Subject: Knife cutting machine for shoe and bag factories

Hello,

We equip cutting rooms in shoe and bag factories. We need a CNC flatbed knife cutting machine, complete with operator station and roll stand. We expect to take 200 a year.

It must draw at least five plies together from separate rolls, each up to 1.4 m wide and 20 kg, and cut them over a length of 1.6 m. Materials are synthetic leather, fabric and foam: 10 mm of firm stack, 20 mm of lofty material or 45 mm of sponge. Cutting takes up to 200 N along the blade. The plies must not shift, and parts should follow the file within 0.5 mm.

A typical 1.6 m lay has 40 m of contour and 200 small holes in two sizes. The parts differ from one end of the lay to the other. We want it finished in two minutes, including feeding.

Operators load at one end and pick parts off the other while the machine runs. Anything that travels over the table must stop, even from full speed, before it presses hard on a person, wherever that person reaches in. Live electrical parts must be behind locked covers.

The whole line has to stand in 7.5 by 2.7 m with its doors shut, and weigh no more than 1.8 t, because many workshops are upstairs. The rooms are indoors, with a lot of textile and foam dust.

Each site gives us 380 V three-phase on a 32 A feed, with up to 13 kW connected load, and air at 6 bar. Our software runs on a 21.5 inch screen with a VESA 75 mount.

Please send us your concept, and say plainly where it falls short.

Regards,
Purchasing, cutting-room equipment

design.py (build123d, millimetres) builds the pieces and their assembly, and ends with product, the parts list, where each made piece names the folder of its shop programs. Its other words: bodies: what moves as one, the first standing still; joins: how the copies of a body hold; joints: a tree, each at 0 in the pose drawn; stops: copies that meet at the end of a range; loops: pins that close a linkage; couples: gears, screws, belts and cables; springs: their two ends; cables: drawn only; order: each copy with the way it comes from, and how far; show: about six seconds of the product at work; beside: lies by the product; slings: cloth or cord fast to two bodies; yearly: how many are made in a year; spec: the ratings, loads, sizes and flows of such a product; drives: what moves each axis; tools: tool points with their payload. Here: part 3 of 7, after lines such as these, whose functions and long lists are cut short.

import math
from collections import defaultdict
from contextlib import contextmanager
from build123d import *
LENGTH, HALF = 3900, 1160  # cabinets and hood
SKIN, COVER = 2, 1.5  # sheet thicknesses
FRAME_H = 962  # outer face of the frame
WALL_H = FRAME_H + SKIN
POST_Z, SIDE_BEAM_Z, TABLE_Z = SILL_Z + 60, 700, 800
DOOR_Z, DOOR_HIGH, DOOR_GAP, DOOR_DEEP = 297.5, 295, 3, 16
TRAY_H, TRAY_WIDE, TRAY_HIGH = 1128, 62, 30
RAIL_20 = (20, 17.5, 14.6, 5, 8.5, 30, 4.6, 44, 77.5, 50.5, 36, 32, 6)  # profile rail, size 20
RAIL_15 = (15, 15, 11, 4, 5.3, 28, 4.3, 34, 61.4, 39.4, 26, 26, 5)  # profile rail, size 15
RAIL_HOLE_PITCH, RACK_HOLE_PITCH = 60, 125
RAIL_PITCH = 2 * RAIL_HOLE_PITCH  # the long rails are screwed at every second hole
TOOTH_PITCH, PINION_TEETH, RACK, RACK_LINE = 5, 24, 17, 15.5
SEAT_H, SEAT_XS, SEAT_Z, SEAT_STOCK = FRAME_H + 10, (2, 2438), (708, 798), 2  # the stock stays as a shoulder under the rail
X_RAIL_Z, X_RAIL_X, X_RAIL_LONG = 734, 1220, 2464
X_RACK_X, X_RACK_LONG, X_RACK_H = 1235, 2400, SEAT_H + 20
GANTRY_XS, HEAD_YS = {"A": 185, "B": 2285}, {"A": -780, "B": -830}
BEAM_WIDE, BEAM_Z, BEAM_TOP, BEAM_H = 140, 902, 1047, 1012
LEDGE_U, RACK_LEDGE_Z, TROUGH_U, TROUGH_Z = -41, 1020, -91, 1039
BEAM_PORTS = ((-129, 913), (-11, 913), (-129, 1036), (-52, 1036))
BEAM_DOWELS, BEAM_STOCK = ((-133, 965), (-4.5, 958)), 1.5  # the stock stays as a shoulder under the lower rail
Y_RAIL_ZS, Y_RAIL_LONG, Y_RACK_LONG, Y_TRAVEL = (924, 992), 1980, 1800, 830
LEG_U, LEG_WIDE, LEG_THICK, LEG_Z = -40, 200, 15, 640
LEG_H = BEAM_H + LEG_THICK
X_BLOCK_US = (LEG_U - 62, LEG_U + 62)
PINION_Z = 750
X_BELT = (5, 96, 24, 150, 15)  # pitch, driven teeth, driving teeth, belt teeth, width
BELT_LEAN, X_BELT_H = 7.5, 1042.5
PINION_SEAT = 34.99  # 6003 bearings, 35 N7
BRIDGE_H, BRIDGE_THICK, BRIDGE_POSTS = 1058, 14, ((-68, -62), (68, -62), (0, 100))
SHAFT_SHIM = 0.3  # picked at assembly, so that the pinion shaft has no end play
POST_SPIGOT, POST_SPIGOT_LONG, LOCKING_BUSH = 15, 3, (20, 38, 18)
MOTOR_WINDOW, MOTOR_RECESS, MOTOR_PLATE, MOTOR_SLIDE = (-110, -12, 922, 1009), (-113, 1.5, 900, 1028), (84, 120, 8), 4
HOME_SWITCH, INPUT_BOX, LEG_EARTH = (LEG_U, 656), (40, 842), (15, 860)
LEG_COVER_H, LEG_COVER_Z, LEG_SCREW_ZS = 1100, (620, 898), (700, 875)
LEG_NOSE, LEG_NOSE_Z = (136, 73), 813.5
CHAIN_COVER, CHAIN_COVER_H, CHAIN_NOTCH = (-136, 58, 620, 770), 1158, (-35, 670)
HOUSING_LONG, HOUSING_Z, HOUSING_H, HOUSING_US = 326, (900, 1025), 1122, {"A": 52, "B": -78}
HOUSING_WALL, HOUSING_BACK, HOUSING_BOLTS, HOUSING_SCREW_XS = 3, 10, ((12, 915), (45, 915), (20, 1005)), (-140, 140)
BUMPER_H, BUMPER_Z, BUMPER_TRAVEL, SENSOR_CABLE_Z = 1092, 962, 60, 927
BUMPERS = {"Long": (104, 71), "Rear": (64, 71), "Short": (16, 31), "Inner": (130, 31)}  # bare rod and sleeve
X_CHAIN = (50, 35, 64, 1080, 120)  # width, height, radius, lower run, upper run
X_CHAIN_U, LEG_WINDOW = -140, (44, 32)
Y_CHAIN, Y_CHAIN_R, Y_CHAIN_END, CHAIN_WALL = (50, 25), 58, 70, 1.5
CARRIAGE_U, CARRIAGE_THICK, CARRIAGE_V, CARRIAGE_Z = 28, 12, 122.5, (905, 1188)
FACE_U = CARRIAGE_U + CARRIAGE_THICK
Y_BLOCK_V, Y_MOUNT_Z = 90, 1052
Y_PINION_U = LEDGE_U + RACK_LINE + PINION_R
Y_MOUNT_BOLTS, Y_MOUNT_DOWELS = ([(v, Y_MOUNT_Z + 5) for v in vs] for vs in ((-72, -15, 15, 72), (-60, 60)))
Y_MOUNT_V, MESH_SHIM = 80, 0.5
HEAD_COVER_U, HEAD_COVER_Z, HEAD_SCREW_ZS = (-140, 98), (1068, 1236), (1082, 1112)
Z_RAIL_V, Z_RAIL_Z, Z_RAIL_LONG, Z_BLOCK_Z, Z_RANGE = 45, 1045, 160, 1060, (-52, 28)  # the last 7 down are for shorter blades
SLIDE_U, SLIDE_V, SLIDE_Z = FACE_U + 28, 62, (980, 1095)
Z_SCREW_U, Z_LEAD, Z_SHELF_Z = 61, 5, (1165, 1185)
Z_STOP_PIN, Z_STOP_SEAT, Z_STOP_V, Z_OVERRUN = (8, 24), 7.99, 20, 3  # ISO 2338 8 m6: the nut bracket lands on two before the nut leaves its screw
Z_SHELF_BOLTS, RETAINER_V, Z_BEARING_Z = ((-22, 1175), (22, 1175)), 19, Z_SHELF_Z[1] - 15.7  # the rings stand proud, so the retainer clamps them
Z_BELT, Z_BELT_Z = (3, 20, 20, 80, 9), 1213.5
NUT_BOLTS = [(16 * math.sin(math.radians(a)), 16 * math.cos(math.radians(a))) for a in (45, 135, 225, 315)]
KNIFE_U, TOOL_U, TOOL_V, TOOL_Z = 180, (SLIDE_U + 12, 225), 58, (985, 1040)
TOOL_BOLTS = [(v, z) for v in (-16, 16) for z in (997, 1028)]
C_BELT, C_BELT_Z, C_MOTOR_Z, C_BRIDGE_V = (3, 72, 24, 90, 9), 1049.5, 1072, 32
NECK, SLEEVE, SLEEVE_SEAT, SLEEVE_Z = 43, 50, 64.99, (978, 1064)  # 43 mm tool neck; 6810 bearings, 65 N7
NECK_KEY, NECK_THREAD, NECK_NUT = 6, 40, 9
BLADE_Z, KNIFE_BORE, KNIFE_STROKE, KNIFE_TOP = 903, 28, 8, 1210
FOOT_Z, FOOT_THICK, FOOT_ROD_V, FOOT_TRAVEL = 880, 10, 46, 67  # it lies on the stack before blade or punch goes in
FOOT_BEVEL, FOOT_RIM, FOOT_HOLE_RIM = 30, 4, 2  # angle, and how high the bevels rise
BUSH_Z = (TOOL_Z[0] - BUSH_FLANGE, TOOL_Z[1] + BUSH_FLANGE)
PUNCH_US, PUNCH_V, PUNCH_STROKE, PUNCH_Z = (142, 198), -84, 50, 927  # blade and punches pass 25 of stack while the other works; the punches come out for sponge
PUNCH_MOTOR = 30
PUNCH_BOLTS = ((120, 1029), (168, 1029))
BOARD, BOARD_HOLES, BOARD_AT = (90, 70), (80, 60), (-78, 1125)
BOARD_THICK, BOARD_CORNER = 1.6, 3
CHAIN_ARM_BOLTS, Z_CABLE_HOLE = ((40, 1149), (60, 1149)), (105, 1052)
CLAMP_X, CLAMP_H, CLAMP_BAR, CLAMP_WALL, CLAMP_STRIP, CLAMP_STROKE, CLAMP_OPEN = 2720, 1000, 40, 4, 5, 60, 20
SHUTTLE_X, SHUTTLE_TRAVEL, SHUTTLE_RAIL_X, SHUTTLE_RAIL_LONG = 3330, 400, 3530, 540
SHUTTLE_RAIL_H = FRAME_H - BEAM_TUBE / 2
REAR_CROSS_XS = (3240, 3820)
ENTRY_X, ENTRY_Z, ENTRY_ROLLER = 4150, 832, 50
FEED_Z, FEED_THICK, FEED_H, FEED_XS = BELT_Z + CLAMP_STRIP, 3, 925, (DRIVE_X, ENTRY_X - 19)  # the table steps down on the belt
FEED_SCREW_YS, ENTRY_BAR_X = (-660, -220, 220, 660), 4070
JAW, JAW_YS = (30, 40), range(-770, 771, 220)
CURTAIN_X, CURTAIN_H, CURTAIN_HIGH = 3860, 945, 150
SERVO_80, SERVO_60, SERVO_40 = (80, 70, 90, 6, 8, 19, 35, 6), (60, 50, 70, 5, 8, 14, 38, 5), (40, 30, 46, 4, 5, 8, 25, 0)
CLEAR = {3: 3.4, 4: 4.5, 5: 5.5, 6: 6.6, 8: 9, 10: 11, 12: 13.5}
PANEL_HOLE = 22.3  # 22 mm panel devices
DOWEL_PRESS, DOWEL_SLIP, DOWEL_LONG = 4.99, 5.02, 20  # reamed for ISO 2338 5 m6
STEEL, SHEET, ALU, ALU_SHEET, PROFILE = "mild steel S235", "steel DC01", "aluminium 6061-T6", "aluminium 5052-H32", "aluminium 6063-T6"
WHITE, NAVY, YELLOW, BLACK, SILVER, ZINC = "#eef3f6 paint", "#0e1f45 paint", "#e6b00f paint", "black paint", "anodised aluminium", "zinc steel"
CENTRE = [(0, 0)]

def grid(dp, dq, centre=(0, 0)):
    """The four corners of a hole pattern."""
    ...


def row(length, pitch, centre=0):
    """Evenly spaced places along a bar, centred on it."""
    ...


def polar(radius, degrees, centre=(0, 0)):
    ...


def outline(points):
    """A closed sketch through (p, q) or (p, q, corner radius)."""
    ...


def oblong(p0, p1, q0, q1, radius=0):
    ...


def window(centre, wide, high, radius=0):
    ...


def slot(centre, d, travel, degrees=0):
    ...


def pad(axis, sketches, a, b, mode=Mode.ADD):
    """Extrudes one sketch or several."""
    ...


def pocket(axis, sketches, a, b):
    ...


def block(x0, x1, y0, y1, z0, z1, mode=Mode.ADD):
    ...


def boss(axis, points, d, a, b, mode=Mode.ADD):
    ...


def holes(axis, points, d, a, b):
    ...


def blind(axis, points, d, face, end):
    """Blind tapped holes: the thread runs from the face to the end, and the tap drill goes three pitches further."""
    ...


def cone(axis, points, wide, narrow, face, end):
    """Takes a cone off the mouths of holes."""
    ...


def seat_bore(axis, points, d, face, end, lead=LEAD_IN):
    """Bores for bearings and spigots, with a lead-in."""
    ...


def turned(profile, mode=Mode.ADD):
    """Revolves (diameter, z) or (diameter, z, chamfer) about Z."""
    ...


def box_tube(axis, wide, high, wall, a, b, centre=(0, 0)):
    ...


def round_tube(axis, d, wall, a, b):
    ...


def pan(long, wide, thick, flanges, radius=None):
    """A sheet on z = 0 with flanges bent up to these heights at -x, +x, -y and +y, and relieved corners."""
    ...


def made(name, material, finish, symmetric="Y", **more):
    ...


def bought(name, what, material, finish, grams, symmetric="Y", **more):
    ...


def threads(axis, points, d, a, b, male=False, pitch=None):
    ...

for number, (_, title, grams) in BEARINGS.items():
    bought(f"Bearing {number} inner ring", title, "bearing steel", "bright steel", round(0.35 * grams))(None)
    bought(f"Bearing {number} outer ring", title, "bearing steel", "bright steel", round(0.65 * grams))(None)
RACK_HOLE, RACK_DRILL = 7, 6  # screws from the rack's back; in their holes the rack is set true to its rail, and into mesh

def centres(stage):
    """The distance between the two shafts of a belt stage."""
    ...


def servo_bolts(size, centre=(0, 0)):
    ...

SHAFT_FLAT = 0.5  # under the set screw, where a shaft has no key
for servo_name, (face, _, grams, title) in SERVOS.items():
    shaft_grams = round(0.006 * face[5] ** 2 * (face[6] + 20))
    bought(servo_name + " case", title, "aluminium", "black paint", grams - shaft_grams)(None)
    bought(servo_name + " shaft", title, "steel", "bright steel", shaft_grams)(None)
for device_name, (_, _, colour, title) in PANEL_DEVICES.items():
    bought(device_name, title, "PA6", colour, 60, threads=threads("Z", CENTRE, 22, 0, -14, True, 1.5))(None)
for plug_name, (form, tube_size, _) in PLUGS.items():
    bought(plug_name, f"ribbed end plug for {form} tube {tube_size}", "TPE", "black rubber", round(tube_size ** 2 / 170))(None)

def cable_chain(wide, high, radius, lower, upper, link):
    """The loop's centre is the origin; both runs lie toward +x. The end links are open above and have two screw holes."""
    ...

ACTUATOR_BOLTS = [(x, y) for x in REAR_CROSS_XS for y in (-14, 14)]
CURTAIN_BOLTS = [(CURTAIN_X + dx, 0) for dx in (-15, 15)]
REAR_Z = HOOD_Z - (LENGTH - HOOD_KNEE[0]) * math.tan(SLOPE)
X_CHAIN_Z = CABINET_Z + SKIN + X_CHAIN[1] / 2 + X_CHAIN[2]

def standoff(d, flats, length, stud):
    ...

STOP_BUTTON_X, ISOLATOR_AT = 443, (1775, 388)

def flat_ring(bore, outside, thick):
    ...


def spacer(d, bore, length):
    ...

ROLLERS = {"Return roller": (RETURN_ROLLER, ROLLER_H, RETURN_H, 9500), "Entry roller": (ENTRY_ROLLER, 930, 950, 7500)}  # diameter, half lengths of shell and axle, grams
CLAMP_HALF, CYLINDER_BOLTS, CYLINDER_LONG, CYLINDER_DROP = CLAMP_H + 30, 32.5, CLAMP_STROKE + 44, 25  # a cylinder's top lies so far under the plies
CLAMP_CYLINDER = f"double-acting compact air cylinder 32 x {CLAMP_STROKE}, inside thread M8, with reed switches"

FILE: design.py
@bought("Clamp cylinder rod", CLAMP_CYLINDER, "stainless steel", "chrome", 110, threads=threads("Z", CENTRE, 8, 7, -7))
def make_clamp_cylinder_rod():
    with BuildPart() as part:
        bottom = -8 - CLAMP_STROKE - 20
        turned([(0, bottom), (31.9, bottom), (31.9, bottom + 20), (12, bottom + 20), (12, 7), (8, 7), (8, -7), (0, -7)])
    return part.part


@made("Clamp shelf", STEEL, WHITE)
def make_clamp_shelf():
    with BuildPart() as part:
        pad("Z", outline([(FRAME_H - CLAMP_H, -35), (30, -35, 6), (30, 35, 6), (FRAME_H - CLAMP_H, 35)]), -8, 0)
        holes("Z", grid(CYLINDER_BOLTS, CYLINDER_BOLTS), CLEAR[6], -8, 0)
    return part.part


SHUTTLE_BLOCK_BOLTS = [p for side in (-1, 1) for p in grid(*RAIL_20[10:12], (0, side * SHUTTLE_RAIL_H))] + [(-25, 0), (25, 0)]
SHUTTLE_CYLINDER_BOLTS = [p for side in (-1, 1) for p in grid(CYLINDER_BOLTS, CYLINDER_BOLTS, (0, side * CLAMP_H))]


SHUTTLE_SINK = (11, 5)  # the heads on blocks and slider float in these


@made("Shuttle bar", ALU, SILVER)
def make_shuttle_bar():
    with BuildPart() as part:
        block(-40, 40, -CLAMP_HALF, CLAMP_HALF, -20, 0)
        holes("Z", [(0, -CLAMP_H), (0, CLAMP_H)], 18, -20, 0)
        holes("Z", SHUTTLE_BLOCK_BOLTS, 6.2, -20, 0)
        holes("Z", SHUTTLE_BLOCK_BOLTS, SHUTTLE_SINK[0], -SHUTTLE_SINK[1], 0)
        with Locations(*SHUTTLE_CYLINDER_BOLTS):
            CounterSinkHole(CLEAR[6] / 2, 1.12 * 6, counter_sink_angle=90)
    return part.part


ACTUATOR = f"ball screw linear actuator, lead 10, stroke {SHUTTLE_TRAVEL}, with AC servo motor 200 W 220 V, 0.64 N m, 3000 rpm, 17 bit absolute encoder"
ACTUATOR_Z, ACTUATOR_MOTOR_END, ACTUATOR_MOTOR_Z = TABLE_Z - 20, SHUTTLE_X + 90, -45


@bought("Shuttle actuator body", ACTUATOR, "aluminium", SILVER, 3900)
def make_shuttle_actuator_body():
    with BuildPart() as part:
        block(SHUTTLE_X - 40, SHUTTLE_X + SHUTTLE_TRAVEL + 40, -16, 16, 6, 38)
        for a, b in ((REAR_CROSS_XS[0] - 20, SHUTTLE_X - 40), (SHUTTLE_X + SHUTTLE_TRAVEL + 40, REAR_CROSS_XS[1] + 20)):
            block(a, b, -22, 22, 0, 44)  # end caps
        pad("X", oblong(-32, 32, ACTUATOR_MOTOR_Z - 32, 10, 8), SHUTTLE_X - 61, SHUTTLE_X - 41)  # belt case
        pad("X", window((0, ACTUATOR_MOTOR_Z), 60, 60, -8), SHUTTLE_X - 41, ACTUATOR_MOTOR_END)  # the motor is folded under
        holes("Z", ACTUATOR_BOLTS, CLEAR[5], 0, 44)
    return part.part


@bought("Shuttle actuator slider", ACTUATOR, "aluminium", "black paint", 360, threads=threads("Z", [(-25, 0), (25, 0)], 5, 50, 41))
def make_shuttle_actuator_slider():
    with BuildPart() as part:
        block(-40, 40, -24, 24, 1, 50)
        block(-40, 40, -16.1, 16.1, 5.9, 38.1, Mode.SUBTRACT)
        holes("Z", [(-25, 0), (25, 0)], 5, 41, 50)
    return part.part


FEED_UNDER = FEED_Z - FEED_THICK
FEED_SCREWS = [(x, y) for x in (*REAR_CROSS_XS, ENTRY_BAR_X) for y in FEED_SCREW_YS]


@made("Feed table", ALU_SHEET, SILVER)
def make_feed_table():
    """Carries the plies from the entry rollers to the top of the drive roller."""
    with BuildPart() as part:
        pad("Z", oblong(*FEED_XS, -FEED_H, FEED_H, 10), -FEED_THICK, 0)
        pocket("Z", [window((SHUTTLE_X + SHUTTLE_TRAVEL / 2, y), SHUTTLE_TRAVEL + JAW[0] + 10, JAW[1] + 6, 6) for y in JAW_YS], -FEED_THICK, 0)
        with Locations(*FEED_SCREWS):
            CounterSinkHole(CLEAR[4] / 2, 1.12 * 4, counter_sink_angle=90)
    return part.part


@made("Table post", STEEL, WHITE)
def make_table_post():
    with BuildPart() as part:
        block(-10, 10, -10, 10, ACTUATOR_Z, FEED_UNDER)
        blind("Z", CENTRE, 4, FEED_UNDER, FEED_UNDER - 10)
    return part.part


@made("Entry bar", STEEL, WHITE)
def make_entry_bar():
    with BuildPart() as part:
        half = ROLLERS["Entry roller"][2]
        box_tube("Y", 40, 40, 4, -half, half, (0, -20))
        holes("Z", [(0, y) for y in FEED_SCREW_YS], 4, -4, 0)
    return part.part


@bought("Light curtain", f"safety light curtain type 4, resolution 14, {CURTAIN_HIGH} high, 24 V, with taught blanking and foot; sender or receiver", "aluminium", "#e6b00f paint", 260, "X")
def make_light_curtain():
    """It looks toward -y; its screws lie on y = 0."""
    with BuildPart() as part:
        out = CURTAIN_H - SHUTTLE_RAIL_H
        pad("Z", oblong(-23, 23, -8, out + 15, 3), 0, 4)
        pad("Z", window((0, out), 24, 30, 3), 4, CURTAIN_HIGH + 20)
        block(-7, 7, out - 15, out - 14, 15, CURTAIN_HIGH + 15, Mode.SUBTRACT)  # window
        holes("Z", [(x - CURTAIN_X, y) for x, y in CURTAIN_BOLTS], CLEAR[5], 0, 4)
    return part.part


ENTRY_TOP_Z = ENTRY_Z + ENTRY_ROLLER + 12


@made("Entry bracket", STEEL, WHITE)
def make_entry_bracket():
    with BuildPart() as part:
        pad("Y", outline([(LENGTH, SIDE_BEAM_Z), (ENTRY_X + 35, ENTRY_Z - 35, 15), (ENTRY_X + 35, ENTRY_TOP_Z + 65, 15), (ENTRY_X - 35, ENTRY_TOP_Z + 65, 15), (ENTRY_X - 35, FEED_UNDER, 15), (LENGTH + 60, FEED_UNDER, 15), (LENGTH, REAR_Z - 3)]), -4, 4)
        holes("Y", [(ENTRY_X, ENTRY_Z)], CLEAR[10], -4, 4)
        pocket("Y", slot((ENTRY_X, ENTRY_TOP_Z + 13), CLEAR[10], 50, 90), -4, 4)
    return part.part


def star_knob(d, stud, wide):
    with BuildPart() as part:
        boss("Z", CENTRE, d, -stud, 0)
        boss("Z", CENTRE, 0.42 * wide, 0, 0.3 * wide)
        pad("Z", outline([(*polar(wide * r, 30 * k), wide / 12) for k, r in enumerate([0.56, 0.36] * 6)]), 0.3 * wide, 0.6 * wide)
    return part.part


@bought("Entry knob", "star knob 50 with stud M10 x 25", "PA6", "black plastic", 55, threads=threads("Z", CENTRE, 10, 0, -25, True))
def make_entry_knob():
    return star_knob(10, 25, 50)


# ================================================================ electrics
GEAR_H, GEAR_HIGH, GEAR_THICK = WALL_H + 12, 270, 4
DEVICES = {  # width, height, depth, grams, finish
    "Servo drive 750 W": (50, 160, 140, 1300, "dark grey plastic", "AC servo drive 750 W 220 V, 5.5 A, 16.5 A peak, safe torque off, EtherCAT"),
    "Servo drive 400 W": (40, 160, 140, 900, "dark grey plastic", "AC servo drive 400 W 220 V, 2.8 A, 8.4 A peak, safe torque off, EtherCAT"),
    "Servo drive 100 W": (40, 160, 120, 800, "dark grey plastic", "AC servo drive 100 W 220 V, 1.6 A, 4.8 A peak, brake output, safe torque off, EtherCAT"),
    "Motion controller": (130, 160, 55, 900, "black plastic", "motion controller 24 V, 16 axes EtherCAT, 32 inputs, 32 outputs"),
    "Power supply": (115, 200, 50, 950, "aluminium", "enclosed power supply 220 V to 24 V 14.6 A, 350 W"),
    "Fuse block": (50, 70, 60, 180, "light grey plastic", "fuse block 24 V, eight ways, 1 A to 6 A"),
    "Main switch": (48, 56, 70, 190, "dark grey plastic", "main switch 3 poles 40 A 400 V, shrouded, with shaft for a door-coupling handle"),
    "Breaker": (72, 90, 70, 480, "light grey plastic", "circuit breaker 4 poles C32, 400 V"),
    "Branch breakers": (162, 90, 70, 1150, "light grey plastic", "circuit breakers C6 2 poles, C16 4 poles and C25 3 poles on a 63 A busbar, 400 V"),
    "Line filter": (60, 180, 70, 1200, "aluminium", "line filter 3 phases, 400 V 32 A"),
    "Contactor": (45, 85, 92, 380, "light grey plastic", "contactor 3 poles 400 V 25 A, coil 24 V with diode"),
    "Safety controller": (45, 100, 115, 320, "#e6b00f plastic", "safety controller 24 V, 20 inputs, safety bus, 6 outputs with delay, manual reset"),
    "Blower inverter": (130, 220, 150, 3600, "dark grey plastic", "frequency inverter 7.5 kW 380 V, 17 A, with heat sink and fan"),
    "Air regulator": (60, 170, 70, 520, "grey plastic", "filter regulator G3/8 with gauge and 24 V dump valve, 6 bar, 1700 l/min"),
    "Feeder valves": (90, 80, 60, 600, "grey plastic", "valve island, two 5/3 solenoid valves, vented at rest, 24 V 1 W"),
}
for device_name, (_, _, _, grams, finish, title) in DEVICES.items():
    bought(device_name, title, "PC-ABS V0", finish, grams)(None)
GEAR_PLATES = {  # span along x, and what stands where
    "Drive": ((90, 1600), [("Motion controller", 185), ("Power supply", 325), ("Fuse block", 421), *[("Servo drive 750 W", 485 + 65 * k) for k in range(5)], *[("Servo drive 400 W", 805 + 55 * k) for k in range(3)], *[("Servo drive 100 W", 970 + 55 * k) for k in range(4)], ("Safety controller", 1235), ("Contactor", 1305), ("Contactor", 1375)]),
    "Mains": ((1730, 2450), [("Main switch", ISOLATOR_AT[0]), ("Breaker", 1851), ("Line filter", 1925), ("Branch breakers", 2045), ("Blower inverter", 2200), ("Air regulator", 2305), ("Feeder valves", 2390)]),
}
GEAR_Z, CABINET_BOARD, EARTH_X = DOOR_Z - 10, (1490, DOOR_Z), 1712


def device_z(name):
    return ISOLATOR_AT[1] if name == "Main switch" else GEAR_Z


def device_screws(name, x):
    return [(x, device_z(name) + side * (DEVICES[name][1] / 2 + 7)) for side in (-1, 1)]


def gear_bolts(name):
    x0, x1 = GEAR_PLATES[name][0]
    return grid(x1 - x0 - 26, GEAR_HIGH - 40, ((x0 + x1) / 2, DOOR_Z))


def make_device(name):
    """Its back is z = 0, with a lug at each end of y."""
    wide, high, deep = DEVICES[name][:3]
    with BuildPart() as part:
        block(-wide / 2, wide / 2, -high / 2 - 13, high / 2 + 13, 0, 2)
        block(-wide / 2, wide / 2, -high / 2, high / 2, 2, deep - 10)
        pad("Z", [window((0, side * high / 3), wide - 8, high / 5) for side in (-1, 1)], deep - 10, deep)  # terminals and plugs
        pocket("Z", window((0, 0), wide / 2, high / 6), deep - 12, deep)
        pocket("Y", [window((0, z), wide - 10, 3) for z in range(12, deep - 20, 14)], high / 2 - 2, high / 2)  # vents
        holes("Z", [(0, side * (high / 2 + 7)) for side in (-1, 1)], CLEAR[4], 0, 2)
        if name == "Main switch":
            block(-3, 3, -3, 3, deep - 12, HALF - GEAR_H - GEAR_THICK - 38)  # its shaft reaches into the handle on the door
    return part.part


def gear_plate(name):
    (x0, x1), devices = GEAR_PLATES[name]
    with BuildPart() as part:
        pad("Y", oblong(x0, x1, DOOR_Z - GEAR_HIGH / 2, DOOR_Z + GEAR_HIGH / 2, 4), -GEAR_THICK, 0)
        holes("Y", gear_bolts(name), CLEAR[6], -GEAR_THICK, 0)
        holes("Y", [p for device, x in devices for p in device_screws(device, x)], 4, -GEAR_THICK, 0)
        if name == "Drive":
            holes("Y", grid(*BOARD_HOLES, CABINET_BOARD), 3, -GEAR_THICK, 0)
    return part.part


@made("Drive gear plate", "galvanised steel DX51D", ZINC)
def make_drive_gear_plate():
    return gear_plate("Drive")


@made("Mains gear plate", "galvanised steel DX51D", ZINC)
def make_mains_gear_plate():
    return gear_plate("Mains")


@made("Gear rail", STEEL, WHITE)
def make_gear_rail():
    with BuildPart() as part:
        block(-12.5, 12.5, -6, 6, -GEAR_HIGH / 2, GEAR_HIGH / 2)
        holes("Y", [(0, side * (GEAR_HIGH / 2 - 20)) for side in (-1, 1)], 6, -6, 6)
    return part.part


@made("Earth boss", STEEL, "bright steel")
def make_earth_boss():
    with BuildPart() as part:
        block(-12.5, 12.5, -20, 20, 0, GEAR_H - WALL_H)
        holes("Z", CENTRE, 6, 0, GEAR_H - WALL_H)
    return part.part


@bought("Earth bar", "earth terminal bar 12 x 8, six ways, for an M6 stud", "brass", "brass", 55)
def make_earth_bar():
    with BuildPart() as part:
        block(-40, 40, -6, 6, 0, 8)
        holes("Z", CENTRE, CLEAR[6], 0, 8)
        holes("Y", [(side * x, 4) for side in (-1, 1) for x in (14, 24, 34)], 4.2, -6, 6)
    return part.part


@made("Valve board", "FR4", "green plastic")
def make_valve_board():
    with BuildPart() as part:
        pad("Z", window((0, 0), *BOARD, BOARD_CORNER), 0, BOARD_THICK)
        holes("Z", grid(*BOARD_HOLES), 3.2, 0, BOARD_THICK)
    return part.part


@bought("Board standoff", "hexagon standoff M3 x 10, male and female", "brass", "brass", 2, threads=threads("Z", CENTRE, 3, 0, -6, True) + threads("Z", CENTRE, 3, 10, 2.5))
def make_board_standoff():
    return standoff(3, 5.5, 10, 6)


# ================================================================ gantry
Y_RAIL_HOLES = [(y, z) for y in row(Y_RAIL_LONG, RAIL_PITCH) for z in Y_RAIL_ZS]
Y_RACK_HOLES = [(LEDGE_U + RACK_HOLE, y) for y in row(Y_RACK_LONG, RACK_HOLE_PITCH)]
Y_CHAIN_BOLTS = [(TROUGH_U + du, 15) for du in (-10, 10)]
Y_CHAIN_Z = TROUGH_Z + Y_CHAIN[1] / 2 + Y_CHAIN_R
Y_CHAIN_LONG = 965  # both runs together
BEAM_SLOT = (-150, -10)  # cables come up into the chain
X_MOTOR = polar(centres(X_BELT), 90 + BELT_LEAN, (LEG_U, PINION_Z))
X_BLOCK_BOLTS = [p for u in X_BLOCK_US for p in grid(*RAIL_20[10:12], (u, X_RAIL_Z))]
POST_SPOTS = [(LEG_U + du, PINION_Z + dz) for du, dz in BRIDGE_POSTS]
INPUT_BOX_BOLTS = grid(0, 84, INPUT_BOX)[:2]
Y_BUFFER = (CARRIAGE_U + CARRIAGE_THICK / 2, 965)
LEG_BACK, LEG_FRONT = LEG_U - LEG_WIDE / 2, LEG_U + LEG_WIDE / 2


def beam_section():
    """The outside of the extrusion and its hollow."""
    back, chain, rib = -BEAM_WIDE, Y_CHAIN[0] / 2 + 2, BEAM_DOWELS[0][1]
    outside = outline([(back, BEAM_Z), (BEAM_STOCK, BEAM_Z), (BEAM_STOCK, RACK_LEDGE_Z), (LEDGE_U, RACK_LEDGE_Z), (LEDGE_U, BEAM_TOP), (TROUGH_U + chain, BEAM_TOP), (TROUGH_U + chain, TROUGH_Z), (TROUGH_U - chain, TROUGH_Z), (TROUGH_U - chain, BEAM_TOP), (back, BEAM_TOP)])
    low, high = BEAM_Z + 20, BEAM_TOP - 21
    hollow = outline([(back + 6, low), (back + 21, low), (back + 21, BEAM_Z + 6), (-21, BEAM_Z + 6), (-21, low - 1), (-10, low - 1), (-10, RACK_LEDGE_Z - 10), (LEDGE_U - 6, RACK_LEDGE_Z - 10), (LEDGE_U - 6, high), (LEDGE_U - 21, high), (LEDGE_U - 21, TROUGH_Z - 6), (back + 21, TROUGH_Z - 6), (back + 21, high), (back + 6, high), (back + 6, rib + 7), (back + 14, rib + 7), (back + 14, rib - 7), (back + 6, rib - 7)])
    return outside, hollow


BEAM_SHOULDER_Z, MOTOR_H = Y_RAIL_ZS[0] - RAIL_15[0] / 2, LEG_H - MOTOR_PLATE[2]
MOTOR_PLATE_BOLTS = grid(28, MOTOR_PLATE[1] - 17, X_MOTOR)


def beam_extrusion():
    outside, hollow = beam_section()
    with BuildPart() as part:
        pad("Y", outside, -BEAM_H, BEAM_H)
        pocket("Y", hollow, -BEAM_H, BEAM_H)
    return part.part


@made("Beam", PROFILE, WHITE, None)
def make_beam():
    with BuildPart() as part:
        add(beam_extrusion())
        block(0, BEAM_STOCK, -BEAM_H, BEAM_H, BEAM_SHOULDER_Z, RACK_LEDGE_Z, Mode.SUBTRACT)  # one milled face for both rails
        for side in (-1, 1):
            blind("Y", BEAM_PORTS, 8, side * BEAM_H, side * (BEAM_H - 20))
            holes("Y", BEAM_DOWELS, DOWEL_SLIP, side * BEAM_H, side * (MOTOR_H - DOWEL_LONG - 2))
        holes("X", Y_RAIL_HOLES, 4, -10, 0)
        holes("Z", Y_RACK_HOLES, 5, RACK_LEDGE_Z - 10, RACK_LEDGE_Z)
        holes("Z", Y_CHAIN_BOLTS, 4, TROUGH_Z - 6, TROUGH_Z)
        pocket("Z", oblong(TROUGH_U - 21, TROUGH_U + 21, *BEAM_SLOT, 8), TROUGH_Z - 6, TROUGH_Z)
    return part.part

@made("Leg plate", ALU, WHITE, None)
def make_leg_plate():
    """The face toward the beam is y = 0."""
    with BuildPart() as part:
        pad("Y", outline([(LEG_BACK, LEG_Z, 4), (LEG_FRONT, LEG_Z, 4), (LEG_FRONT, BEAM_TOP - 40), (-15, BEAM_TOP), (LEG_BACK, BEAM_TOP)]), 0, LEG_THICK)
        holes("Y", [(LEG_U, PINION_Z)], 30, 0, LEG_THICK)
        seat_bore("Y", [(LEG_U, PINION_Z)], PINION_SEAT, LEG_THICK, LEG_THICK - 10)
        pocket("Y", oblong(*MOTOR_WINDOW, 6), 0, LEG_THICK)  # the motor comes out this way, with its plug
        pocket("Y", oblong(*MOTOR_RECESS, 6.5), MOTOR_H - BEAM_H, LEG_THICK)
        holes("Y", BEAM_PORTS, CLEAR[8], 0, LEG_THICK)
        holes("Y", BEAM_PORTS, 14, LEG_THICK - 8, LEG_THICK)
        holes("Y", BEAM_DOWELS, DOWEL_PRESS, 0, LEG_THICK)
        holes("Y", X_BLOCK_BOLTS, CLEAR[5], 0, LEG_THICK)
        holes("Y", POST_SPOTS + [Y_BUFFER], 6, 0, LEG_THICK)
        seat_bore("Y", POST_SPOTS, POST_SPIGOT, LEG_THICK, LEG_THICK - POST_SPIGOT_LONG - 0.5)
        holes("Y", [*HOUSING_BOLTS, *MOTOR_PLATE_BOLTS, LEG_EARTH], 5, 0, LEG_THICK)
        holes("Y", [HOME_SWITCH], 12, 0, LEG_THICK)
        holes("Y", INPUT_BOX_BOLTS, 4, 0, LEG_THICK)
        for face, way in ((LEG_BACK, 1), (LEG_FRONT, -1)):
            blind("X", [(LEG_THICK / 2, z) for z in LEG_SCREW_ZS], 4, face, face + 8 * way)
    return part.part


@made("X motor plate", STEEL, ZINC)
def make_x_motor_plate():
    """The motor's flange lies on z = 0. It slides along x to tension the belt."""
    wide, long, thick = MOTOR_PLATE
    bolts = [(z - X_MOTOR[1], u - X_MOTOR[0]) for u, z in MOTOR_PLATE_BOLTS]
    with BuildPart() as part:
        pad("Z", window((0, 0), long, wide, 7), 0, thick)
        holes("Z", CENTRE, SERVO_80[1], 0, thick)
        holes("Z", servo_bolts(SERVO_80), 6, 0, thick)
        pocket("Z", [slot(p, CLEAR[5], MOTOR_SLIDE) for p in bolts], 0, thick)
        pocket("Z", [slot(p, 9.5, MOTOR_SLIDE) for p in bolts], thick - 5, thick)
    return part.part


@made("Block pad", ALU, SILVER)
def make_block_pad():
    """Longer than its block, so that it meets the buffer. A gantry's four are faced together to fit its span between the rails."""
    with BuildPart() as part:
        pad("Z", window((0, 0), 80, 46, 3), 0, BEAM_H - SEAT_H - RAIL_20[5])
        holes("Z", grid(*RAIL_20[10:12]), CLEAR[5], 0, BEAM_H - SEAT_H - RAIL_20[5])
    return part.part


PINION_KEY_H = X_RACK_H + RACK / 2


@made("Pinion shaft", "steel C45", "bright steel")
def make_pinion_shaft():
    """z is the distance from the machine's centre line."""
    with BuildPart() as part:
        seat, collar = X_RACK_H + RACK, X_BELT_H - 11.5
        turned([(0, X_RACK_H), (15.04, X_RACK_H, 0.5), (15.04, seat), (17.01, seat, 0.3), (17.01, LEG_H), (22, LEG_H, 0.3), (22, collar, 0.3), (19.99, collar), (19.99, BRIDGE_H - SHAFT_SHIM, 0.5), (16.99, BRIDGE_H - SHAFT_SHIM), (16.99, BRIDGE_H + 10, 0.5), (0, BRIDGE_H + 10)])
        pocket("X", slot((0, PINION_KEY_H), 5, 9, 90), 4.5, 11)
    return part.part


@bought("Shaft shim", f"shim ring DIN 988 17 x 24 x {SHAFT_SHIM}", "steel", "bright steel", 0.5)
def make_shaft_shim():
    """Passes the helical teeth's outward thrust to the bridge's bearing."""
    return flat_ring(17.1, 24, SHAFT_SHIM)


@made("Bridge", ALU, SILVER)
def make_bridge():
    """Stands on z = 0, with its third post toward +x."""
    posts = [(dz, du) for du, dz in BRIDGE_POSTS]
    with BuildPart() as part:
        pad("Z", outline([(p * 1.19, q * 1.28, 10) for p, q in posts[:2]] + [(posts[2][0] + 26, 0, 10)]), 0, BRIDGE_THICK)
        holes("Z", CENTRE, 30, 0, BRIDGE_THICK)
        seat_bore("Z", CENTRE, PINION_SEAT, 0, 10)
        holes("Z", posts, CLEAR[6], 0, BRIDGE_THICK)
        seat_bore("Z", posts, POST_SPIGOT, 0, POST_SPIGOT_LONG + 0.5)
    return part.part


@made("Bridge post", ALU, SILVER)
def make_bridge_post():
    """Its spigots set the bridge's bearing in line with the leg's."""
    high, spigot, long = BRIDGE_H - LEG_H, POST_SPIGOT - 0.04, POST_SPIGOT_LONG
    with BuildPart() as part:
        turned([(CLEAR[6], -long), (spigot, -long, 0.5), (spigot, 0), (19, 0), (19, high), (spigot, high), (spigot, high + long, 0.5), (CLEAR[6], high + long)])
    return part.part


@bought("Safety input box", "safety input module 24 V, four M8 inputs read singly, safety bus in and out", "PBT-GF30", "#e6b00f plastic", 90)
def make_safety_input_box():
    with BuildPart() as part:
        pad("Z", window((0, 0), 96, 24, 4), 0, 4)
        block(-37, 37, -12, 12, 4, 12)
        boss("Z", [(x, 0) for x in range(-30, 31, 12)], 10, 12, 18)
        holes("Z", grid(84, 0)[::2], CLEAR[4], 0, 4)
    return part.part


LEG_COVER_MID, LEG_COVER_DEEP = sum(LEG_COVER_Z) / 2, LEG_COVER_H - BEAM_H
CHAIN_WINDOW = (26, X_CHAIN_Z + X_CHAIN[2])  # where the cables enter the near legs


def leg_cover(cable_window):
    """The outer face is z = 0; y points down."""
    with BuildPart() as part:
        pan(LEG_WIDE + 2 * COVER, LEG_COVER_Z[1] - LEG_COVER_Z[0], COVER, (LEG_COVER_DEEP, LEG_COVER_DEEP, 0, LEG_COVER_DEEP))
        holes("X", [(LEG_COVER_MID - z, LEG_COVER_DEEP - LEG_THICK / 2) for z in LEG_SCREW_ZS], CLEAR[4], -LEG_WIDE, LEG_WIDE)
        if cable_window:
            pocket("Z", window((CHAIN_WINDOW[0] - LEG_U, LEG_COVER_MID - CHAIN_WINDOW[1]), *LEG_WINDOW, 6), 0, COVER)
    return part.part


@made("Near leg cover", SHEET, WHITE, None)
def make_near_leg_cover():
    return leg_cover(True)


@made("Far leg cover", SHEET, WHITE, "X")
def make_far_leg_cover():
    return leg_cover(False)


@made("Leg nose", SHEET, WHITE)
def make_leg_nose():
    with BuildPart() as part:
        pan(*LEG_NOSE, COVER, (0, *[LEG_COVER_DEEP - 18] * 3))
    return part.part


@made("Leg cap", SHEET, WHITE)
def make_leg_cap():
    with BuildPart() as part:
        block(0, 28, -34, 34, -COVER, 0)
    return part.part


CHAIN_TAB_U = X_CHAIN_U + X_CHAIN[4] - 15


@made("Chain cover", SHEET, WHITE, None)
def make_chain_cover():
    """The outer face is z = 0; y points down."""
    (u0, u1, z0, z1), deep = CHAIN_COVER, CHAIN_COVER_H - LEG_COVER_H
    u, z = (u0 + u1) / 2, (z0 + z1) / 2
    with BuildPart() as part:
        pan(u1 - u0, z1 - z0, COVER, (deep, deep, deep, 0))
        pocket("Z", oblong(u0 - u - 10, CHAIN_NOTCH[0] - u, z - CHAIN_NOTCH[1], z - z0 + 10, 3), 0, deep)  # the chain comes in
        holes("Y", [(CHAIN_TAB_U - u, CHAIN_COVER_H - TRAY_H + dy) for dy in (-10, 10)], 9, z - z1, z - z1 + COVER)  # for the key
    return part.part


@made("Chain tab", STEEL, WHITE, "X")
def make_chain_tab():
    with BuildPart() as part:
        pad("Z", outline([(-20, LEG_COVER_H), (-20, TRAY_H + 22, 4), (20, TRAY_H + 22, 4), (20, LEG_COVER_H)]), -5, 0)
        holes("Z", [(0, TRAY_H - 10), (0, TRAY_H + 10)], 4, -5, 0)
    return part.part


@bought("X cable chain", f"cable chain 35 x 50, radius {X_CHAIN[2]}, 1400 long, with end brackets", "PA6", "black plastic", 420, flexible=True)
def make_x_cable_chain():
    return cable_chain(*X_CHAIN, 40)


def y_chain_runs(name):
    """The lower and the upper run, with the head where it stands."""
    loop = (Y_CHAIN_LONG + HEAD_YS[name] + Y_CHAIN_END) / 2
    return loop, Y_CHAIN_LONG - loop


for gantry_name in GANTRY_XS:
    bought(f"Y cable chain {gantry_name}", f"cable chain 25 x 50, radius {Y_CHAIN_R}, 1150 long, with end brackets", "PA6", "black plastic", 300, flexible=True)(None)


def make_y_cable_chain(name):
    return cable_chain(*Y_CHAIN, Y_CHAIN_R, *y_chain_runs(name), 36)


# ---------------------------------------------------------------- sensor housings and bumpers
HOUSING_MID, HOUSING_DEEP = sum(HOUSING_Z) / 2, HOUSING_H - LEG_H


@made("Sensor housing", STEEL, YELLOW, "X")
def make_sensor_housing():
    """The outer face is z = 0; y points down."""
    with BuildPart() as part:
        pan(HOUSING_LONG, HOUSING_Z[1] - HOUSING_Z[0], HOUSING_WALL, (HOUSING_DEEP, HOUSING_DEEP, HOUSING_DEEP, 20))
        holes("X", [(HOUSING_MID - BUMPER_Z, HOUSING_H - BUMPER_H)], PANEL_HOLE, -HOUSING_LONG, HOUSING_LONG)
        holes("X", [(HOUSING_MID - SENSOR_CABLE_Z, HOUSING_H - BUMPER_H)], 7, -HOUSING_LONG, HOUSING_LONG)  # the infrared sensor's cable
        holes("Y", [(x, HOUSING_DEEP - HOUSING_BACK / 2) for x in HOUSING_SCREW_XS], CLEAR[4], -HOUSING_LONG, 0)
    return part.part


def housing_back(name):
    u, top, half = HOUSING_US[name], HOUSING_Z[1] - HOUSING_WALL, HOUSING_LONG / 2 - HOUSING_WALL - 0.8
    with BuildPart() as part:
        pad("Y", oblong(u - half, u + half, HOUSING_Z[0], top, 2), -HOUSING_BACK / 2, HOUSING_BACK / 2)
        pocket("Y", oblong(X_MOTOR[0] - 46, -6, HOUSING_Z[0] - 20, top - 14, 4), -HOUSING_BACK, HOUSING_BACK)  # motor pulley and cables
        holes("Y", HOUSING_BOLTS, CLEAR[5], -HOUSING_BACK, HOUSING_BACK)
        blind("Z", [(u + x, 0) for x in HOUSING_SCREW_XS], 4, top, top - 9)
    return part.part


@made("Housing back A", ALU, YELLOW)
def make_housing_back_a():
    return housing_back("A")


@made("Housing back B", ALU, YELLOW)
def make_housing_back_b():
    return housing_back("B")


GUIDE_FLOOR, SPRING_SEAT, BUMPER_SWITCH_Z, ROD_END, DOG_Z = -136, -46, -39, -32, -22  # from the housing's end, outward
GUIDE_FLANGE, ROD_SPIGOT, KEYWAY, KEYWAY_FLOOR = 3, 15, 4.05, 3.9


def bumper_travel(name):
    """From 1500 mm/s a gantry stops in 50: 4 to switch, 12 for the controller and 34 at the servos' peak."""
    return min(BUMPER_TRAVEL, BUMPERS[name][0] - GUIDE_FLANGE)


@made("Bumper guide", "brass C360", "brass", threads=threads("Z", CENTRE, 22, -13, -2, True, 1.5) + threads("X", [(0, BUMPER_SWITCH_Z)], 8, 9.9, 6, pitch=1) + threads("X", [(0, DOG_Z)], 6, -9.9, -6))
def make_bumper_guide():
    with BuildPart() as part:
        end = GUIDE_FLOOR - 5
        turned([(12, GUIDE_FLANGE), (28, GUIDE_FLANGE, 0.5), (28, 0), (19.8, 0), (19.8, -2), (22, -2), (22, -13), (19.8, -14.1), (19.8, end, 1), (0, end), (0, GUIDE_FLOOR), (12, GUIDE_FLOOR)])
        holes("X", [(0, BUMPER_SWITCH_Z)], 8, 0, 12)
        holes("X", [(0, DOG_Z)], 6, -12, 0)
        holes("X", [(0, GUIDE_FLOOR + 6)], 3.3, -12, 0)  # vent
    return part.part


for bumper_name in BUMPERS:
    made(bumper_name + " bumper rod", "steel C45", "chrome")(None)


def make_bumper_rod(name):
    """One keyway runs on the guide's dog screw, the other sets the sleeve: so the light beam keeps its aim."""
    bare, run = BUMPERS[name][0], bumper_travel(name) + 1
    with BuildPart() as part:
        turned([(0, ROD_END), (11.92, ROD_END, 0.8), (11.92, bare + ROD_SPIGOT, 0.8), (0, bare + ROD_SPIGOT)])
        pocket("X", [slot((0, DOG_Z + run / 2), KEYWAY, run, 90), slot((0, bare + ROD_SPIGOT / 2), KEYWAY, 2, 90)], -6, -KEYWAY_FLOOR)
    return part.part


@made("Spring spacer", "acetal (POM)", "white plastic")
def make_spring_spacer():
    """Keeps the spring out of the switch's field, so that it sees only the rod arrive. Its stem stops the rod before the coils close."""
    with BuildPart() as part:
        stem = GUIDE_FLOOR + BUMPER_TRAVEL
        turned([(0, stem), (9, stem, 1), (9, SPRING_SEAT), (11.7, SPRING_SEAT), (11.7, ROD_END, 0.5), (0, ROD_END)])
    return part.part


def bumper_sleeve(length, sensor):
    with BuildPart() as part:
        turned([(0, 0), (44, 0, 1), (44, length, 1), (0, length)])
        holes("Z", CENTRE, 12, 0, ROD_SPIGOT)
        holes("X", [(0, ROD_SPIGOT / 2)], 6, -22, 0)
        if sensor:
            blind("Z", CENTRE, 8, length, length - 15)
            holes("Y", [(0, length / 2)], 8, -22, 22)
        else:
            holes("Z", CENTRE, 8, 0, length)
    return part.part


def sleeve_threads(length):
    return threads("Z", CENTRE, 8, length, length - 15) + threads("X", [(0, ROD_SPIGOT / 2)], 6, -22, -5.5)


@made("Sensor sleeve", ALU, YELLOW, threads=sleeve_threads(BUMPERS["Long"][1]) + threads("Y", [(0, BUMPERS["Long"][1] / 2)], 8, -22, 22, pitch=1))
def make_sensor_sleeve():
    return bumper_sleeve(BUMPERS["Long"][1], True)


@made("Short sleeve", ALU, YELLOW, threads=sleeve_threads(BUMPERS["Short"][1]))
def make_short_sleeve():
    return bumper_sleeve(BUMPERS["Short"][1], False)


@bought("Bumper tip", "rubber buffer 58 x 15 with stud M8 x 13", "rubber", "#2b2733 rubber", 55, threads=threads("Z", CENTRE, 8, 0, -13, True))
def make_bumper_tip():
    with BuildPart() as part:
        turned([(0, -13), (8, -13), (8, 0), (58, 0, 2), (58, 15, 6), (0, 15)])
    return part.part


SPRINGS = {"Bumper spring": (0.9, 11.4, 24, 135, SPRING_SEAT - GUIDE_FLOOR), "Foot spring": (1, 15, 15, 118, BUSH_Z[0] - FOOT_Z - FOOT_THICK)}  # wire, outside, active coils, free and fitted length
for spring_name in SPRINGS:
    made(spring_name, "spring steel", "bright steel")(None)


def make_spring(name):
    wire, outside, _, _, fitted = SPRINGS[name]
    with BuildPart() as part:
        round_tube("Z", outside, wire, 0, fitted)
    return part.part


# ================================================================ head
Y_BLOCK_BOLTS = [p for v in (-Y_BLOCK_V, Y_BLOCK_V) for z in Y_RAIL_ZS for p in grid(*RAIL_15[10:12], (v, z))]
Z_RAIL_HOLES = [(v, z) for v in (-Z_RAIL_V, Z_RAIL_V) for z in row(Z_RAIL_LONG, RAIL_HOLE_PITCH, Z_RAIL_Z)]
Z_BLOCK_BOLTS = [p for v in (-Z_RAIL_V, Z_RAIL_V) for p in grid(*RAIL_15[10:12], (v, Z_BLOCK_Z))]
Z_STOP_HOLES = [(v, SLIDE_Z[1] + Z_RANGE[0] - Z_OVERRUN - Z_STOP_PIN[0] / 2) for v in (-Z_STOP_V, Z_STOP_V)]
Z_MOTOR = (Z_SCREW_U, centres(Z_BELT))
Z_MOTOR_BOLTS = [(CARRIAGE_U + CARRIAGE_THICK / 2, Z_MOTOR[1] + dv) for dv in (-16, 16)]
NUT_BRACKET_BOLTS = [(SLIDE_U + 6, v) for v in (-38, 38)]
RETAINER_BOLTS = [(Z_SCREW_U, -RETAINER_V), (Z_SCREW_U, RETAINER_V)]
C_MOTOR = (KNIFE_U - centres(C_BELT), 0)
BOARD_BOLTS = grid(*BOARD_HOLES[::-1], BOARD_AT)


@made("Carriage", ALU, SILVER, "X")
def make_carriage():
    half = CARRIAGE_THICK / 2
    with BuildPart() as part:
        pad("X", oblong(-CARRIAGE_V, CARRIAGE_V, *CARRIAGE_Z, 3), -half, half)
        holes("X", Y_BLOCK_BOLTS, CLEAR[4], -half, half)
        holes("X", [*Y_MOUNT_BOLTS, *Z_SHELF_BOLTS, *CHAIN_ARM_BOLTS], CLEAR[5], -half, half)
        holes("X", Y_MOUNT_DOWELS, DOWEL_PRESS, -half, half)
        holes("X", Z_STOP_HOLES, Z_STOP_SEAT, -half, half)
        holes("X", Z_RAIL_HOLES, 4, -half, half)
        holes("X", BOARD_BOLTS, 3, -half, half)
        holes("X", [Z_CABLE_HOLE], 18, -half, half)
        blind("Z", [(0, v) for _, v in Z_MOTOR_BOLTS], 4, CARRIAGE_Z[1], CARRIAGE_Z[1] - 8)
        for side in (-1, 1):
            blind("Y", [(0, z) for z in HEAD_SCREW_ZS], 4, side * CARRIAGE_V, side * (CARRIAGE_V - 8))
    return part.part


@made("Y motor mount", ALU, SILVER)
def make_y_motor_mount():
    face = CARRIAGE_U - MESH_SHIM
    half = [(face, Y_MOUNT_V), (face - 16, Y_MOUNT_V, 6), (Y_PINION_U - 36, 36, 6)]
    with BuildPart() as part:
        pad("Z", outline(half + [(u, -v, *r) for u, v, *r in half[::-1]]), 0, 10)
        seat_bore("Z", [(Y_PINION_U, 0)], SERVO_60[1], 10, 0)
        holes("Z", servo_bolts(SERVO_60, (Y_PINION_U, 0)), 5, 0, 10)
        blind("X", [(v, 5) for v, _ in Y_MOUNT_BOLTS], 5, face, face - 9)
        holes("X", [(v, 5) for v, _ in Y_MOUNT_DOWELS], DOWEL_SLIP, face - 10, face)
    return part.part


@made("Mesh shim", "stainless steel 304", "stainless steel")
def make_mesh_shim():
    """Picked in steps of 0.05 to set the Y pinion's backlash: a thicker one goes deeper into the rack."""
    with BuildPart() as part:
        pad("X", window((0, Y_MOUNT_Z + 5), 2 * Y_MOUNT_V, 10), CARRIAGE_U - MESH_SHIM, CARRIAGE_U)
        holes("X", Y_MOUNT_BOLTS + Y_MOUNT_DOWELS, CLEAR[5], CARRIAGE_U - MESH_SHIM, CARRIAGE_U)
    return part.part


Y_CHAIN_ARM_Z = Y_CHAIN_Z + Y_CHAIN_R - Y_CHAIN[1] / 2
Y_CHAIN_ARM_BOLTS = [(TROUGH_U + du, Y_CHAIN_END + 15) for du in (-10, 10)]


@made("Chain arm", ALU, SILVER, "Z")
def make_chain_arm():
    with BuildPart() as part:
        pad("Z", outline([(CARRIAGE_U, 33), (CARRIAGE_U, 68), (-40, 104, 10), (TROUGH_U - 25, 104, 4), (TROUGH_U - 25, Y_CHAIN_END, 4), (-50, Y_CHAIN_END, 10), (5, 33, 10)]), -6, 6)
        holes("Z", Y_CHAIN_ARM_BOLTS, 4, -6, 6)
        blind("X", [(v, 0) for v, _ in CHAIN_ARM_BOLTS], 5, CARRIAGE_U, CARRIAGE_U - 10)
    return part.part


@made("Z bearing shelf", ALU, SILVER)
def make_z_bearing_shelf():
    with BuildPart() as part:
        low, high = Z_SHELF_Z
        pad("Z", outline([(FACE_U, -30), (Z_SCREW_U + 21, -30, 12), (Z_SCREW_U + 21, 30, 12), (FACE_U, 30)]), low, high)
        holes("Z", [(Z_SCREW_U, 0)], 23, low, high)
        seat_bore("Z", [(Z_SCREW_U, 0)], 26, high, Z_BEARING_Z)  # two 7000 bearings, back to back
        blind("Z", RETAINER_BOLTS, 4, high, high - 9)
        blind("X", Z_SHELF_BOLTS, 5, FACE_U, FACE_U + 10)
    return part.part


@made("Bearing retainer", STEEL, ZINC)
def make_bearing_retainer():
    with BuildPart() as part:
        pad("Z", slot((Z_SCREW_U, 0), 34, RETAINER_V, 90), 0, 3)
        holes("Z", [(Z_SCREW_U, 0)], 23, 0, 3)
        holes("Z", RETAINER_BOLTS, CLEAR[4], 0, 3)
    return part.part


@made("Z motor plate", ALU, SILVER, "Z")
def make_z_motor_plate():
    with BuildPart() as part:
        pad("Z", oblong(CARRIAGE_U, Z_SCREW_U + 23, Z_MOTOR[1] - 26, Z_MOTOR[1] + 26, 4), -3, 3)
        holes("Z", [Z_MOTOR], SERVO_40[1], -3, 3)
        holes("Z", servo_bolts(SERVO_40, Z_MOTOR), 4, -3, 3)
        pocket("Z", [slot(p, CLEAR[4], 4, 90) for p in Z_MOTOR_BOLTS], -3, 3)
    return part.part


BALL_SCREW, SCREW_LONG, NUT_Z = f"ball screw and nut 12 x {Z_LEAD}, thread 152 long", 152, SLIDE_Z[1] + 12


@bought("Ball screw", BALL_SCREW, "bearing steel", "bright steel", 150, threads=threads("Z", CENTRE, 10, 16, 29, True, 1))
def make_ball_screw():
    """The shoulder for the bearings is z = 0."""
    with BuildPart() as part:
        turned([(0, -SCREW_LONG), (12, -SCREW_LONG, 0.6), (12, 0), (10, 0), (10, 29), (8, 29), (8, 47, 0.5), (0, 47)])
        block(-4, SHAFT_FLAT - 4, -4, 4, 30, 47, Mode.SUBTRACT)
    return part.part


@bought("Ball nut", BALL_SCREW, "bearing steel", "grey steel", 137)
def make_ball_nut():
    """The flange seats on z = 0."""
    with BuildPart() as part:
        boss("Z", CENTRE, 40, 0, 10)
        block(-15, 15, -20, 20, 0, 10, Mode.INTERSECT)
        boss("Z", CENTRE, 23.98, -30, 0)
        holes("Z", CENTRE, 12.2, -30, 10)
        holes("Z", NUT_BOLTS, CLEAR[4], 0, 10)
    return part.part


@bought("Screw lock nut", "lock nut M10 x 1 for ball screw bearings", "steel", "blackened steel", 10, threads=threads("Z", CENTRE, 10, 0, 8, pitch=1))
def make_screw_lock_nut():
    with BuildPart() as part:
        boss("Z", CENTRE, 14.5, 0, 2)
        pad("Z", window((0, 0), 16, 16, -2), 2, 8)
        holes("Z", CENTRE, 10, 0, 8)
    return part.part


@made("Nut bracket", ALU, SILVER)
def make_nut_bracket():
    with BuildPart() as part:
        pad("Z", outline([(FACE_U + 5.5, -22, 3), (SLIDE_U - 4, -45, 3), (SLIDE_U + 14, -45, 3), (SLIDE_U + 14, 45, 3), (SLIDE_U - 4, 45, 3), (FACE_U + 5.5, 22, 3)]), SLIDE_Z[1], NUT_Z)
        holes("Z", [(Z_SCREW_U, 0)], 24, SLIDE_Z[1], NUT_Z)
        holes("Z", [(Z_SCREW_U + du, dv) for du, dv in NUT_BOLTS], 4, SLIDE_Z[1], NUT_Z)
        holes("Z", NUT_BRACKET_BOLTS, CLEAR[5], SLIDE_Z[1], NUT_Z)
    return part.part


@made("Z slide", ALU, SILVER)
def make_z_slide():
    with BuildPart() as part:
        low, high = SLIDE_Z
        pad("X", outline([(-SLIDE_V, low, 3), (SLIDE_V, low, 3), (SLIDE_V, high, 3), (12, high), (12, high - 22, 7), (-12, high - 22, 7), (-12, high), (-SLIDE_V, high, 3)]), SLIDE_U, TOOL_U[0])
        holes("X", Z_BLOCK_BOLTS, CLEAR[4], SLIDE_U, TOOL_U[0])
        holes("X", TOOL_BOLTS, CLEAR[6], SLIDE_U, TOOL_U[0])
        blind("Z", NUT_BRACKET_BOLTS, 5, high, high - 10)
    return part.part


FOOT_RODS = [(KNIFE_U, -FOOT_ROD_V), (KNIFE_U, FOOT_ROD_V)]
C_BRIDGE_BOLTS = [(C_MOTOR[0], -C_BRIDGE_V), (C_MOTOR[0], C_BRIDGE_V)]


@made("Tool block", ALU, "#9fb6bf anodised aluminium")
def make_tool_block():
    with BuildPart() as part:
        low, high = TOOL_Z
        pad("Z", outline([(TOOL_U[0], -TOOL_V), (TOOL_U[1], -TOOL_V, 28), (TOOL_U[1], TOOL_V, 28), (TOOL_U[0], TOOL_V)]), low, high)
        holes("Z", [(KNIFE_U, 0)], 61, low, high)
        for face, end in ((low, low + 7), (high, high - 7)):
            seat_bore("Z", [(KNIFE_U, 0)], SLEEVE_SEAT, face, end, 0.3)  # as the thin rings' corners
        holes("Z", FOOT_RODS, 10, low, high)
        pocket("Z", window((C_MOTOR[0], 0), 38, 44, 9), high - 40, high)  # lightening
        blind("Z", C_BRIDGE_BOLTS, 5, high, high - 10)
        blind("X", TOOL_BOLTS, 6, TOOL_U[0], TOOL_U[0] + 15)
        for side in (-1, 1):
            blind("Y", PUNCH_BOLTS, 6, side * TOOL_V, side * (TOOL_V - 12))
    return part.part


@made("C motor bridge", ALU, SILVER)
def make_c_motor_bridge():
    with BuildPart() as part:
        u = C_MOTOR[0]
        pad("Z", window(C_MOTOR, 40, 2 * C_BRIDGE_V + 16, 3), TOOL_Z[1], C_MOTOR_Z)
        block(u - 20, u + 20, 8 - C_BRIDGE_V, C_BRIDGE_V - 8, TOOL_Z[1], C_MOTOR_Z - 7, Mode.SUBTRACT)
        holes("Z", [C_MOTOR], SERVO_40[1], TOOL_Z[1], C_MOTOR_Z)
        holes("Z", servo_bolts(SERVO_40, C_MOTOR), 4, C_MOTOR_Z - 7, C_MOTOR_Z)
        holes("Z", C_BRIDGE_BOLTS, CLEAR[6], TOOL_Z[1], C_MOTOR_Z)  # play round the M5 screws tensions the belt
    return part.part


def key_slot():
    return slot((0, SLEEVE_Z[1]), NECK_KEY + 0.02, 2 * NECK_KEY, 90)


@made("Steering sleeve", "steel C45", "bright steel")
def make_steering_sleeve():
    with BuildPart() as part:
        low, high = SLEEVE_Z
        turned([(NECK, low), (54, low, 0.5), (54, TOOL_Z[0]), (SLEEVE + 0.01, TOOL_Z[0]), (SLEEVE + 0.01, TOOL_Z[1]), (SLEEVE - 0.02, TOOL_Z[1] + 0.5), (SLEEVE - 0.02, high, 0.5), (NECK, high, 0.4)])
        pocket("X", key_slot(), -SLEEVE, 0)
    return part.part


KNIFE_UNIT = f"pneumatic oscillating knife cylinder, bore {KNIFE_BORE}, stroke {KNIFE_STROKE}, neck {NECK} with key and thread, non-rotating rod, with air swivel"
PLUNGER_Z = BLADE_Z + 55


@bought("Knife cylinder", KNIFE_UNIT, "aluminium", "#14182b paint", 620, threads=threads("Z", CENTRE, NECK_THREAD, SLEEVE_Z[0] - NECK_NUT - 1, SLEEVE_Z[0] + 3, True, 1.5))
def make_knife_cylinder():
    with BuildPart() as part:
        low, high = SLEEVE_Z[0] - NECK_NUT - 1, SLEEVE_Z[1]
        turned([(14.1, low), (NECK_THREAD, low, 0.8), (NECK_THREAD, SLEEVE_Z[0] + 3), (NECK - 0.03, SLEEVE_Z[0] + 3, 0.5), (NECK - 0.03, high), (50, high), (50, high + 22), (47, high + 24), (47, KNIFE_TOP, 2), (18, KNIFE_TOP), (18, KNIFE_TOP + 12), (12, KNIFE_TOP + 12), (12, KNIFE_TOP + 28), (0, KNIFE_TOP + 28), (0, high + 40), (KNIFE_BORE, high + 40), (KNIFE_BORE, high + 20 - KNIFE_STROKE), (14.1, high + 20 - KNIFE_STROKE)])
        for side in (-1, 1):
            block(-6, 6, side * 6.03, side * 8, low, high)  # flats keep the plunger from turning
        block(-SLEEVE / 2 - 1.3, -20, 0.01 - NECK_KEY / 2, NECK_KEY / 2 - 0.01, high - NECK_KEY, high)  # the key goes through the sleeve's slot into the pulley
    return part.part


@bought("Neck nut", f"slotted lock nut M{NECK_THREAD} x 1.5, self-locking", "steel", "blackened steel", 70, threads=threads("Z", CENTRE, NECK_THREAD, 0, NECK_NUT, pitch=1.5))
def make_neck_nut():
    """Draws the knife's shoulder down on the sleeve, against the cut."""
    with BuildPart() as part:
        turned([(NECK_THREAD, 0), (56, 0, 1.5), (56, NECK_NUT, 0.5), (NECK_THREAD, NECK_NUT)])
        pocket("Z", [Rot(0, 0, 90 * k) * window((28, 0), 5, 6) for k in range(4)], 0, NECK_NUT)
    return part.part


@bought("Knife plunger", KNIFE_UNIT, "steel", "bright steel", 120, threads=threads("X", [(0, PLUNGER_Z + 7)], 4, -7, -3))
def make_knife_plunger():
    with BuildPart() as part:
        piston = SLEEVE_Z[1] + 20
        turned([(6, PLUNGER_Z), (14, PLUNGER_Z, 0.5), (14, piston), (KNIFE_BORE - 0.1, piston), (KNIFE_BORE - 0.1, piston + 20), (0, piston + 20), (0, PLUNGER_Z + 16), (6, PLUNGER_Z + 16)])
        for side in (-1, 1):
            block(-6, 6, side * 6, side * 8, PLUNGER_Z, piston, Mode.SUBTRACT)
        holes("X", [(0, PLUNGER_Z + 7)], 4, -7, 0)
    return part.part


@bought("Blade", "carbide oscillating blade, shank 6 with flat, 55 cutting length, point 3 long", "carbide", "bright steel", 6)
def make_blade():
    with BuildPart() as part:
        with BuildSketch(Plane.XY.offset(BLADE_Z)):
            Polygon((-2.7, 0.5), (-2.7, -0.5), (1.2, -0.5), (2.7, 0), (1.2, 0.5), align=None)  # bevelled edge
        extrude(amount=PLUNGER_Z - BLADE_Z)
        pocket("Y", outline([(-2.6, BLADE_Z), (3, BLADE_Z), (3, BLADE_Z + 3.17)]), -1, 1)  # a short point, so that it is wide in the felt
        boss("Z", CENTRE, 5.98, PLUNGER_Z - 2, PLUNGER_Z + 16)
        block(-3, -2.5, -3, 3, PLUNGER_Z + 3, PLUNGER_Z + 11, Mode.SUBTRACT)
    return part.part


FOOT_HOLES = [((0, 0), 18)] + [((u - KNIFE_U, PUNCH_V), 12) for u in PUNCH_US]


@made("Presser foot", ALU, "black anodised aluminium", None, threads=threads("Z", [(0, v) for _, v in FOOT_RODS], 6, 0, FOOT_THICK))
def make_presser_foot():
    """It reaches under the punches and strips them. Every lower edge is bevelled to ride over plies; on 50 of sponge it presses with 4 kPa."""
    (back, _), (front, _) = (p for p, _ in FOOT_HOLES[1:])
    sole, spread = outline([(36, 62, 30), (-36, 62, 30), (back - 20, PUNCH_V - 20, 18), (front + 20, PUNCH_V - 20, 18)]), FOOT_HOLE_RIM / math.tan(math.radians(FOOT_BEVEL))
    with BuildPart() as part:
        pad("Z", sole, FOOT_RIM, FOOT_THICK)
        extrude(part.faces().sort_by(Axis.Z)[0], amount=FOOT_RIM, taper=90 - FOOT_BEVEL)
        for centre, d in FOOT_HOLES:
            holes("Z", [centre], d, 0, FOOT_THICK)
            cone("Z", [centre], d + 2 * spread, d, 0, FOOT_HOLE_RIM)
        holes("Z", [(0, v) for _, v in FOOT_RODS], 6, 0, FOOT_THICK)
    return part.part


@made("Foot rod", "stainless steel 303", "stainless steel", threads=threads("Z", CENTRE, 6, FOOT_Z + 0.3, FOOT_Z + FOOT_THICK - 2, True) + threads("Z", CENTRE, 6, BUSH_Z[1] + 10, BUSH_Z[1] + 2, True))
def make_foot_rod():
    with BuildPart() as part:
        tip, seat, top = FOOT_Z + 0.3, FOOT_Z + FOOT_THICK, BUSH_Z[1]
        turned([(0, tip), (6, tip, 0.7), (6, seat - 2), (4.6, seat - 2), (4.6, seat), (7.92, seat), (7.92, top, 0.3), (4.6, top), (4.6, top + 2), (6, top + 2), (6, top + 10, 0.7), (0, top + 10)])
    return part.part


@made("Foot stop", ALU, SILVER)
def make_foot_stop():
    """Lies inside the spring and meets the bush before the coils close."""
    return spacer(12, 8.2, BUSH_Z[0] - FOOT_TRAVEL - FOOT_Z - FOOT_THICK)


PUNCH_SEAT, PUNCH_OUT = TOOL_Z[1], -103
PUNCH_CYLINDER = f"pneumatic rotary punch head: double-acting air cylinder 25 x {PUNCH_STROKE} with air motor and spindle, nose M22 x 1.5, reed switch, 295 N and 0.3 N m at 2000 rpm at 6 bar"
PUNCH_ROD_END, PUNCH_TOP = PUNCH_SEAT - 50, PUNCH_STROKE + PUNCH_MOTOR + 64
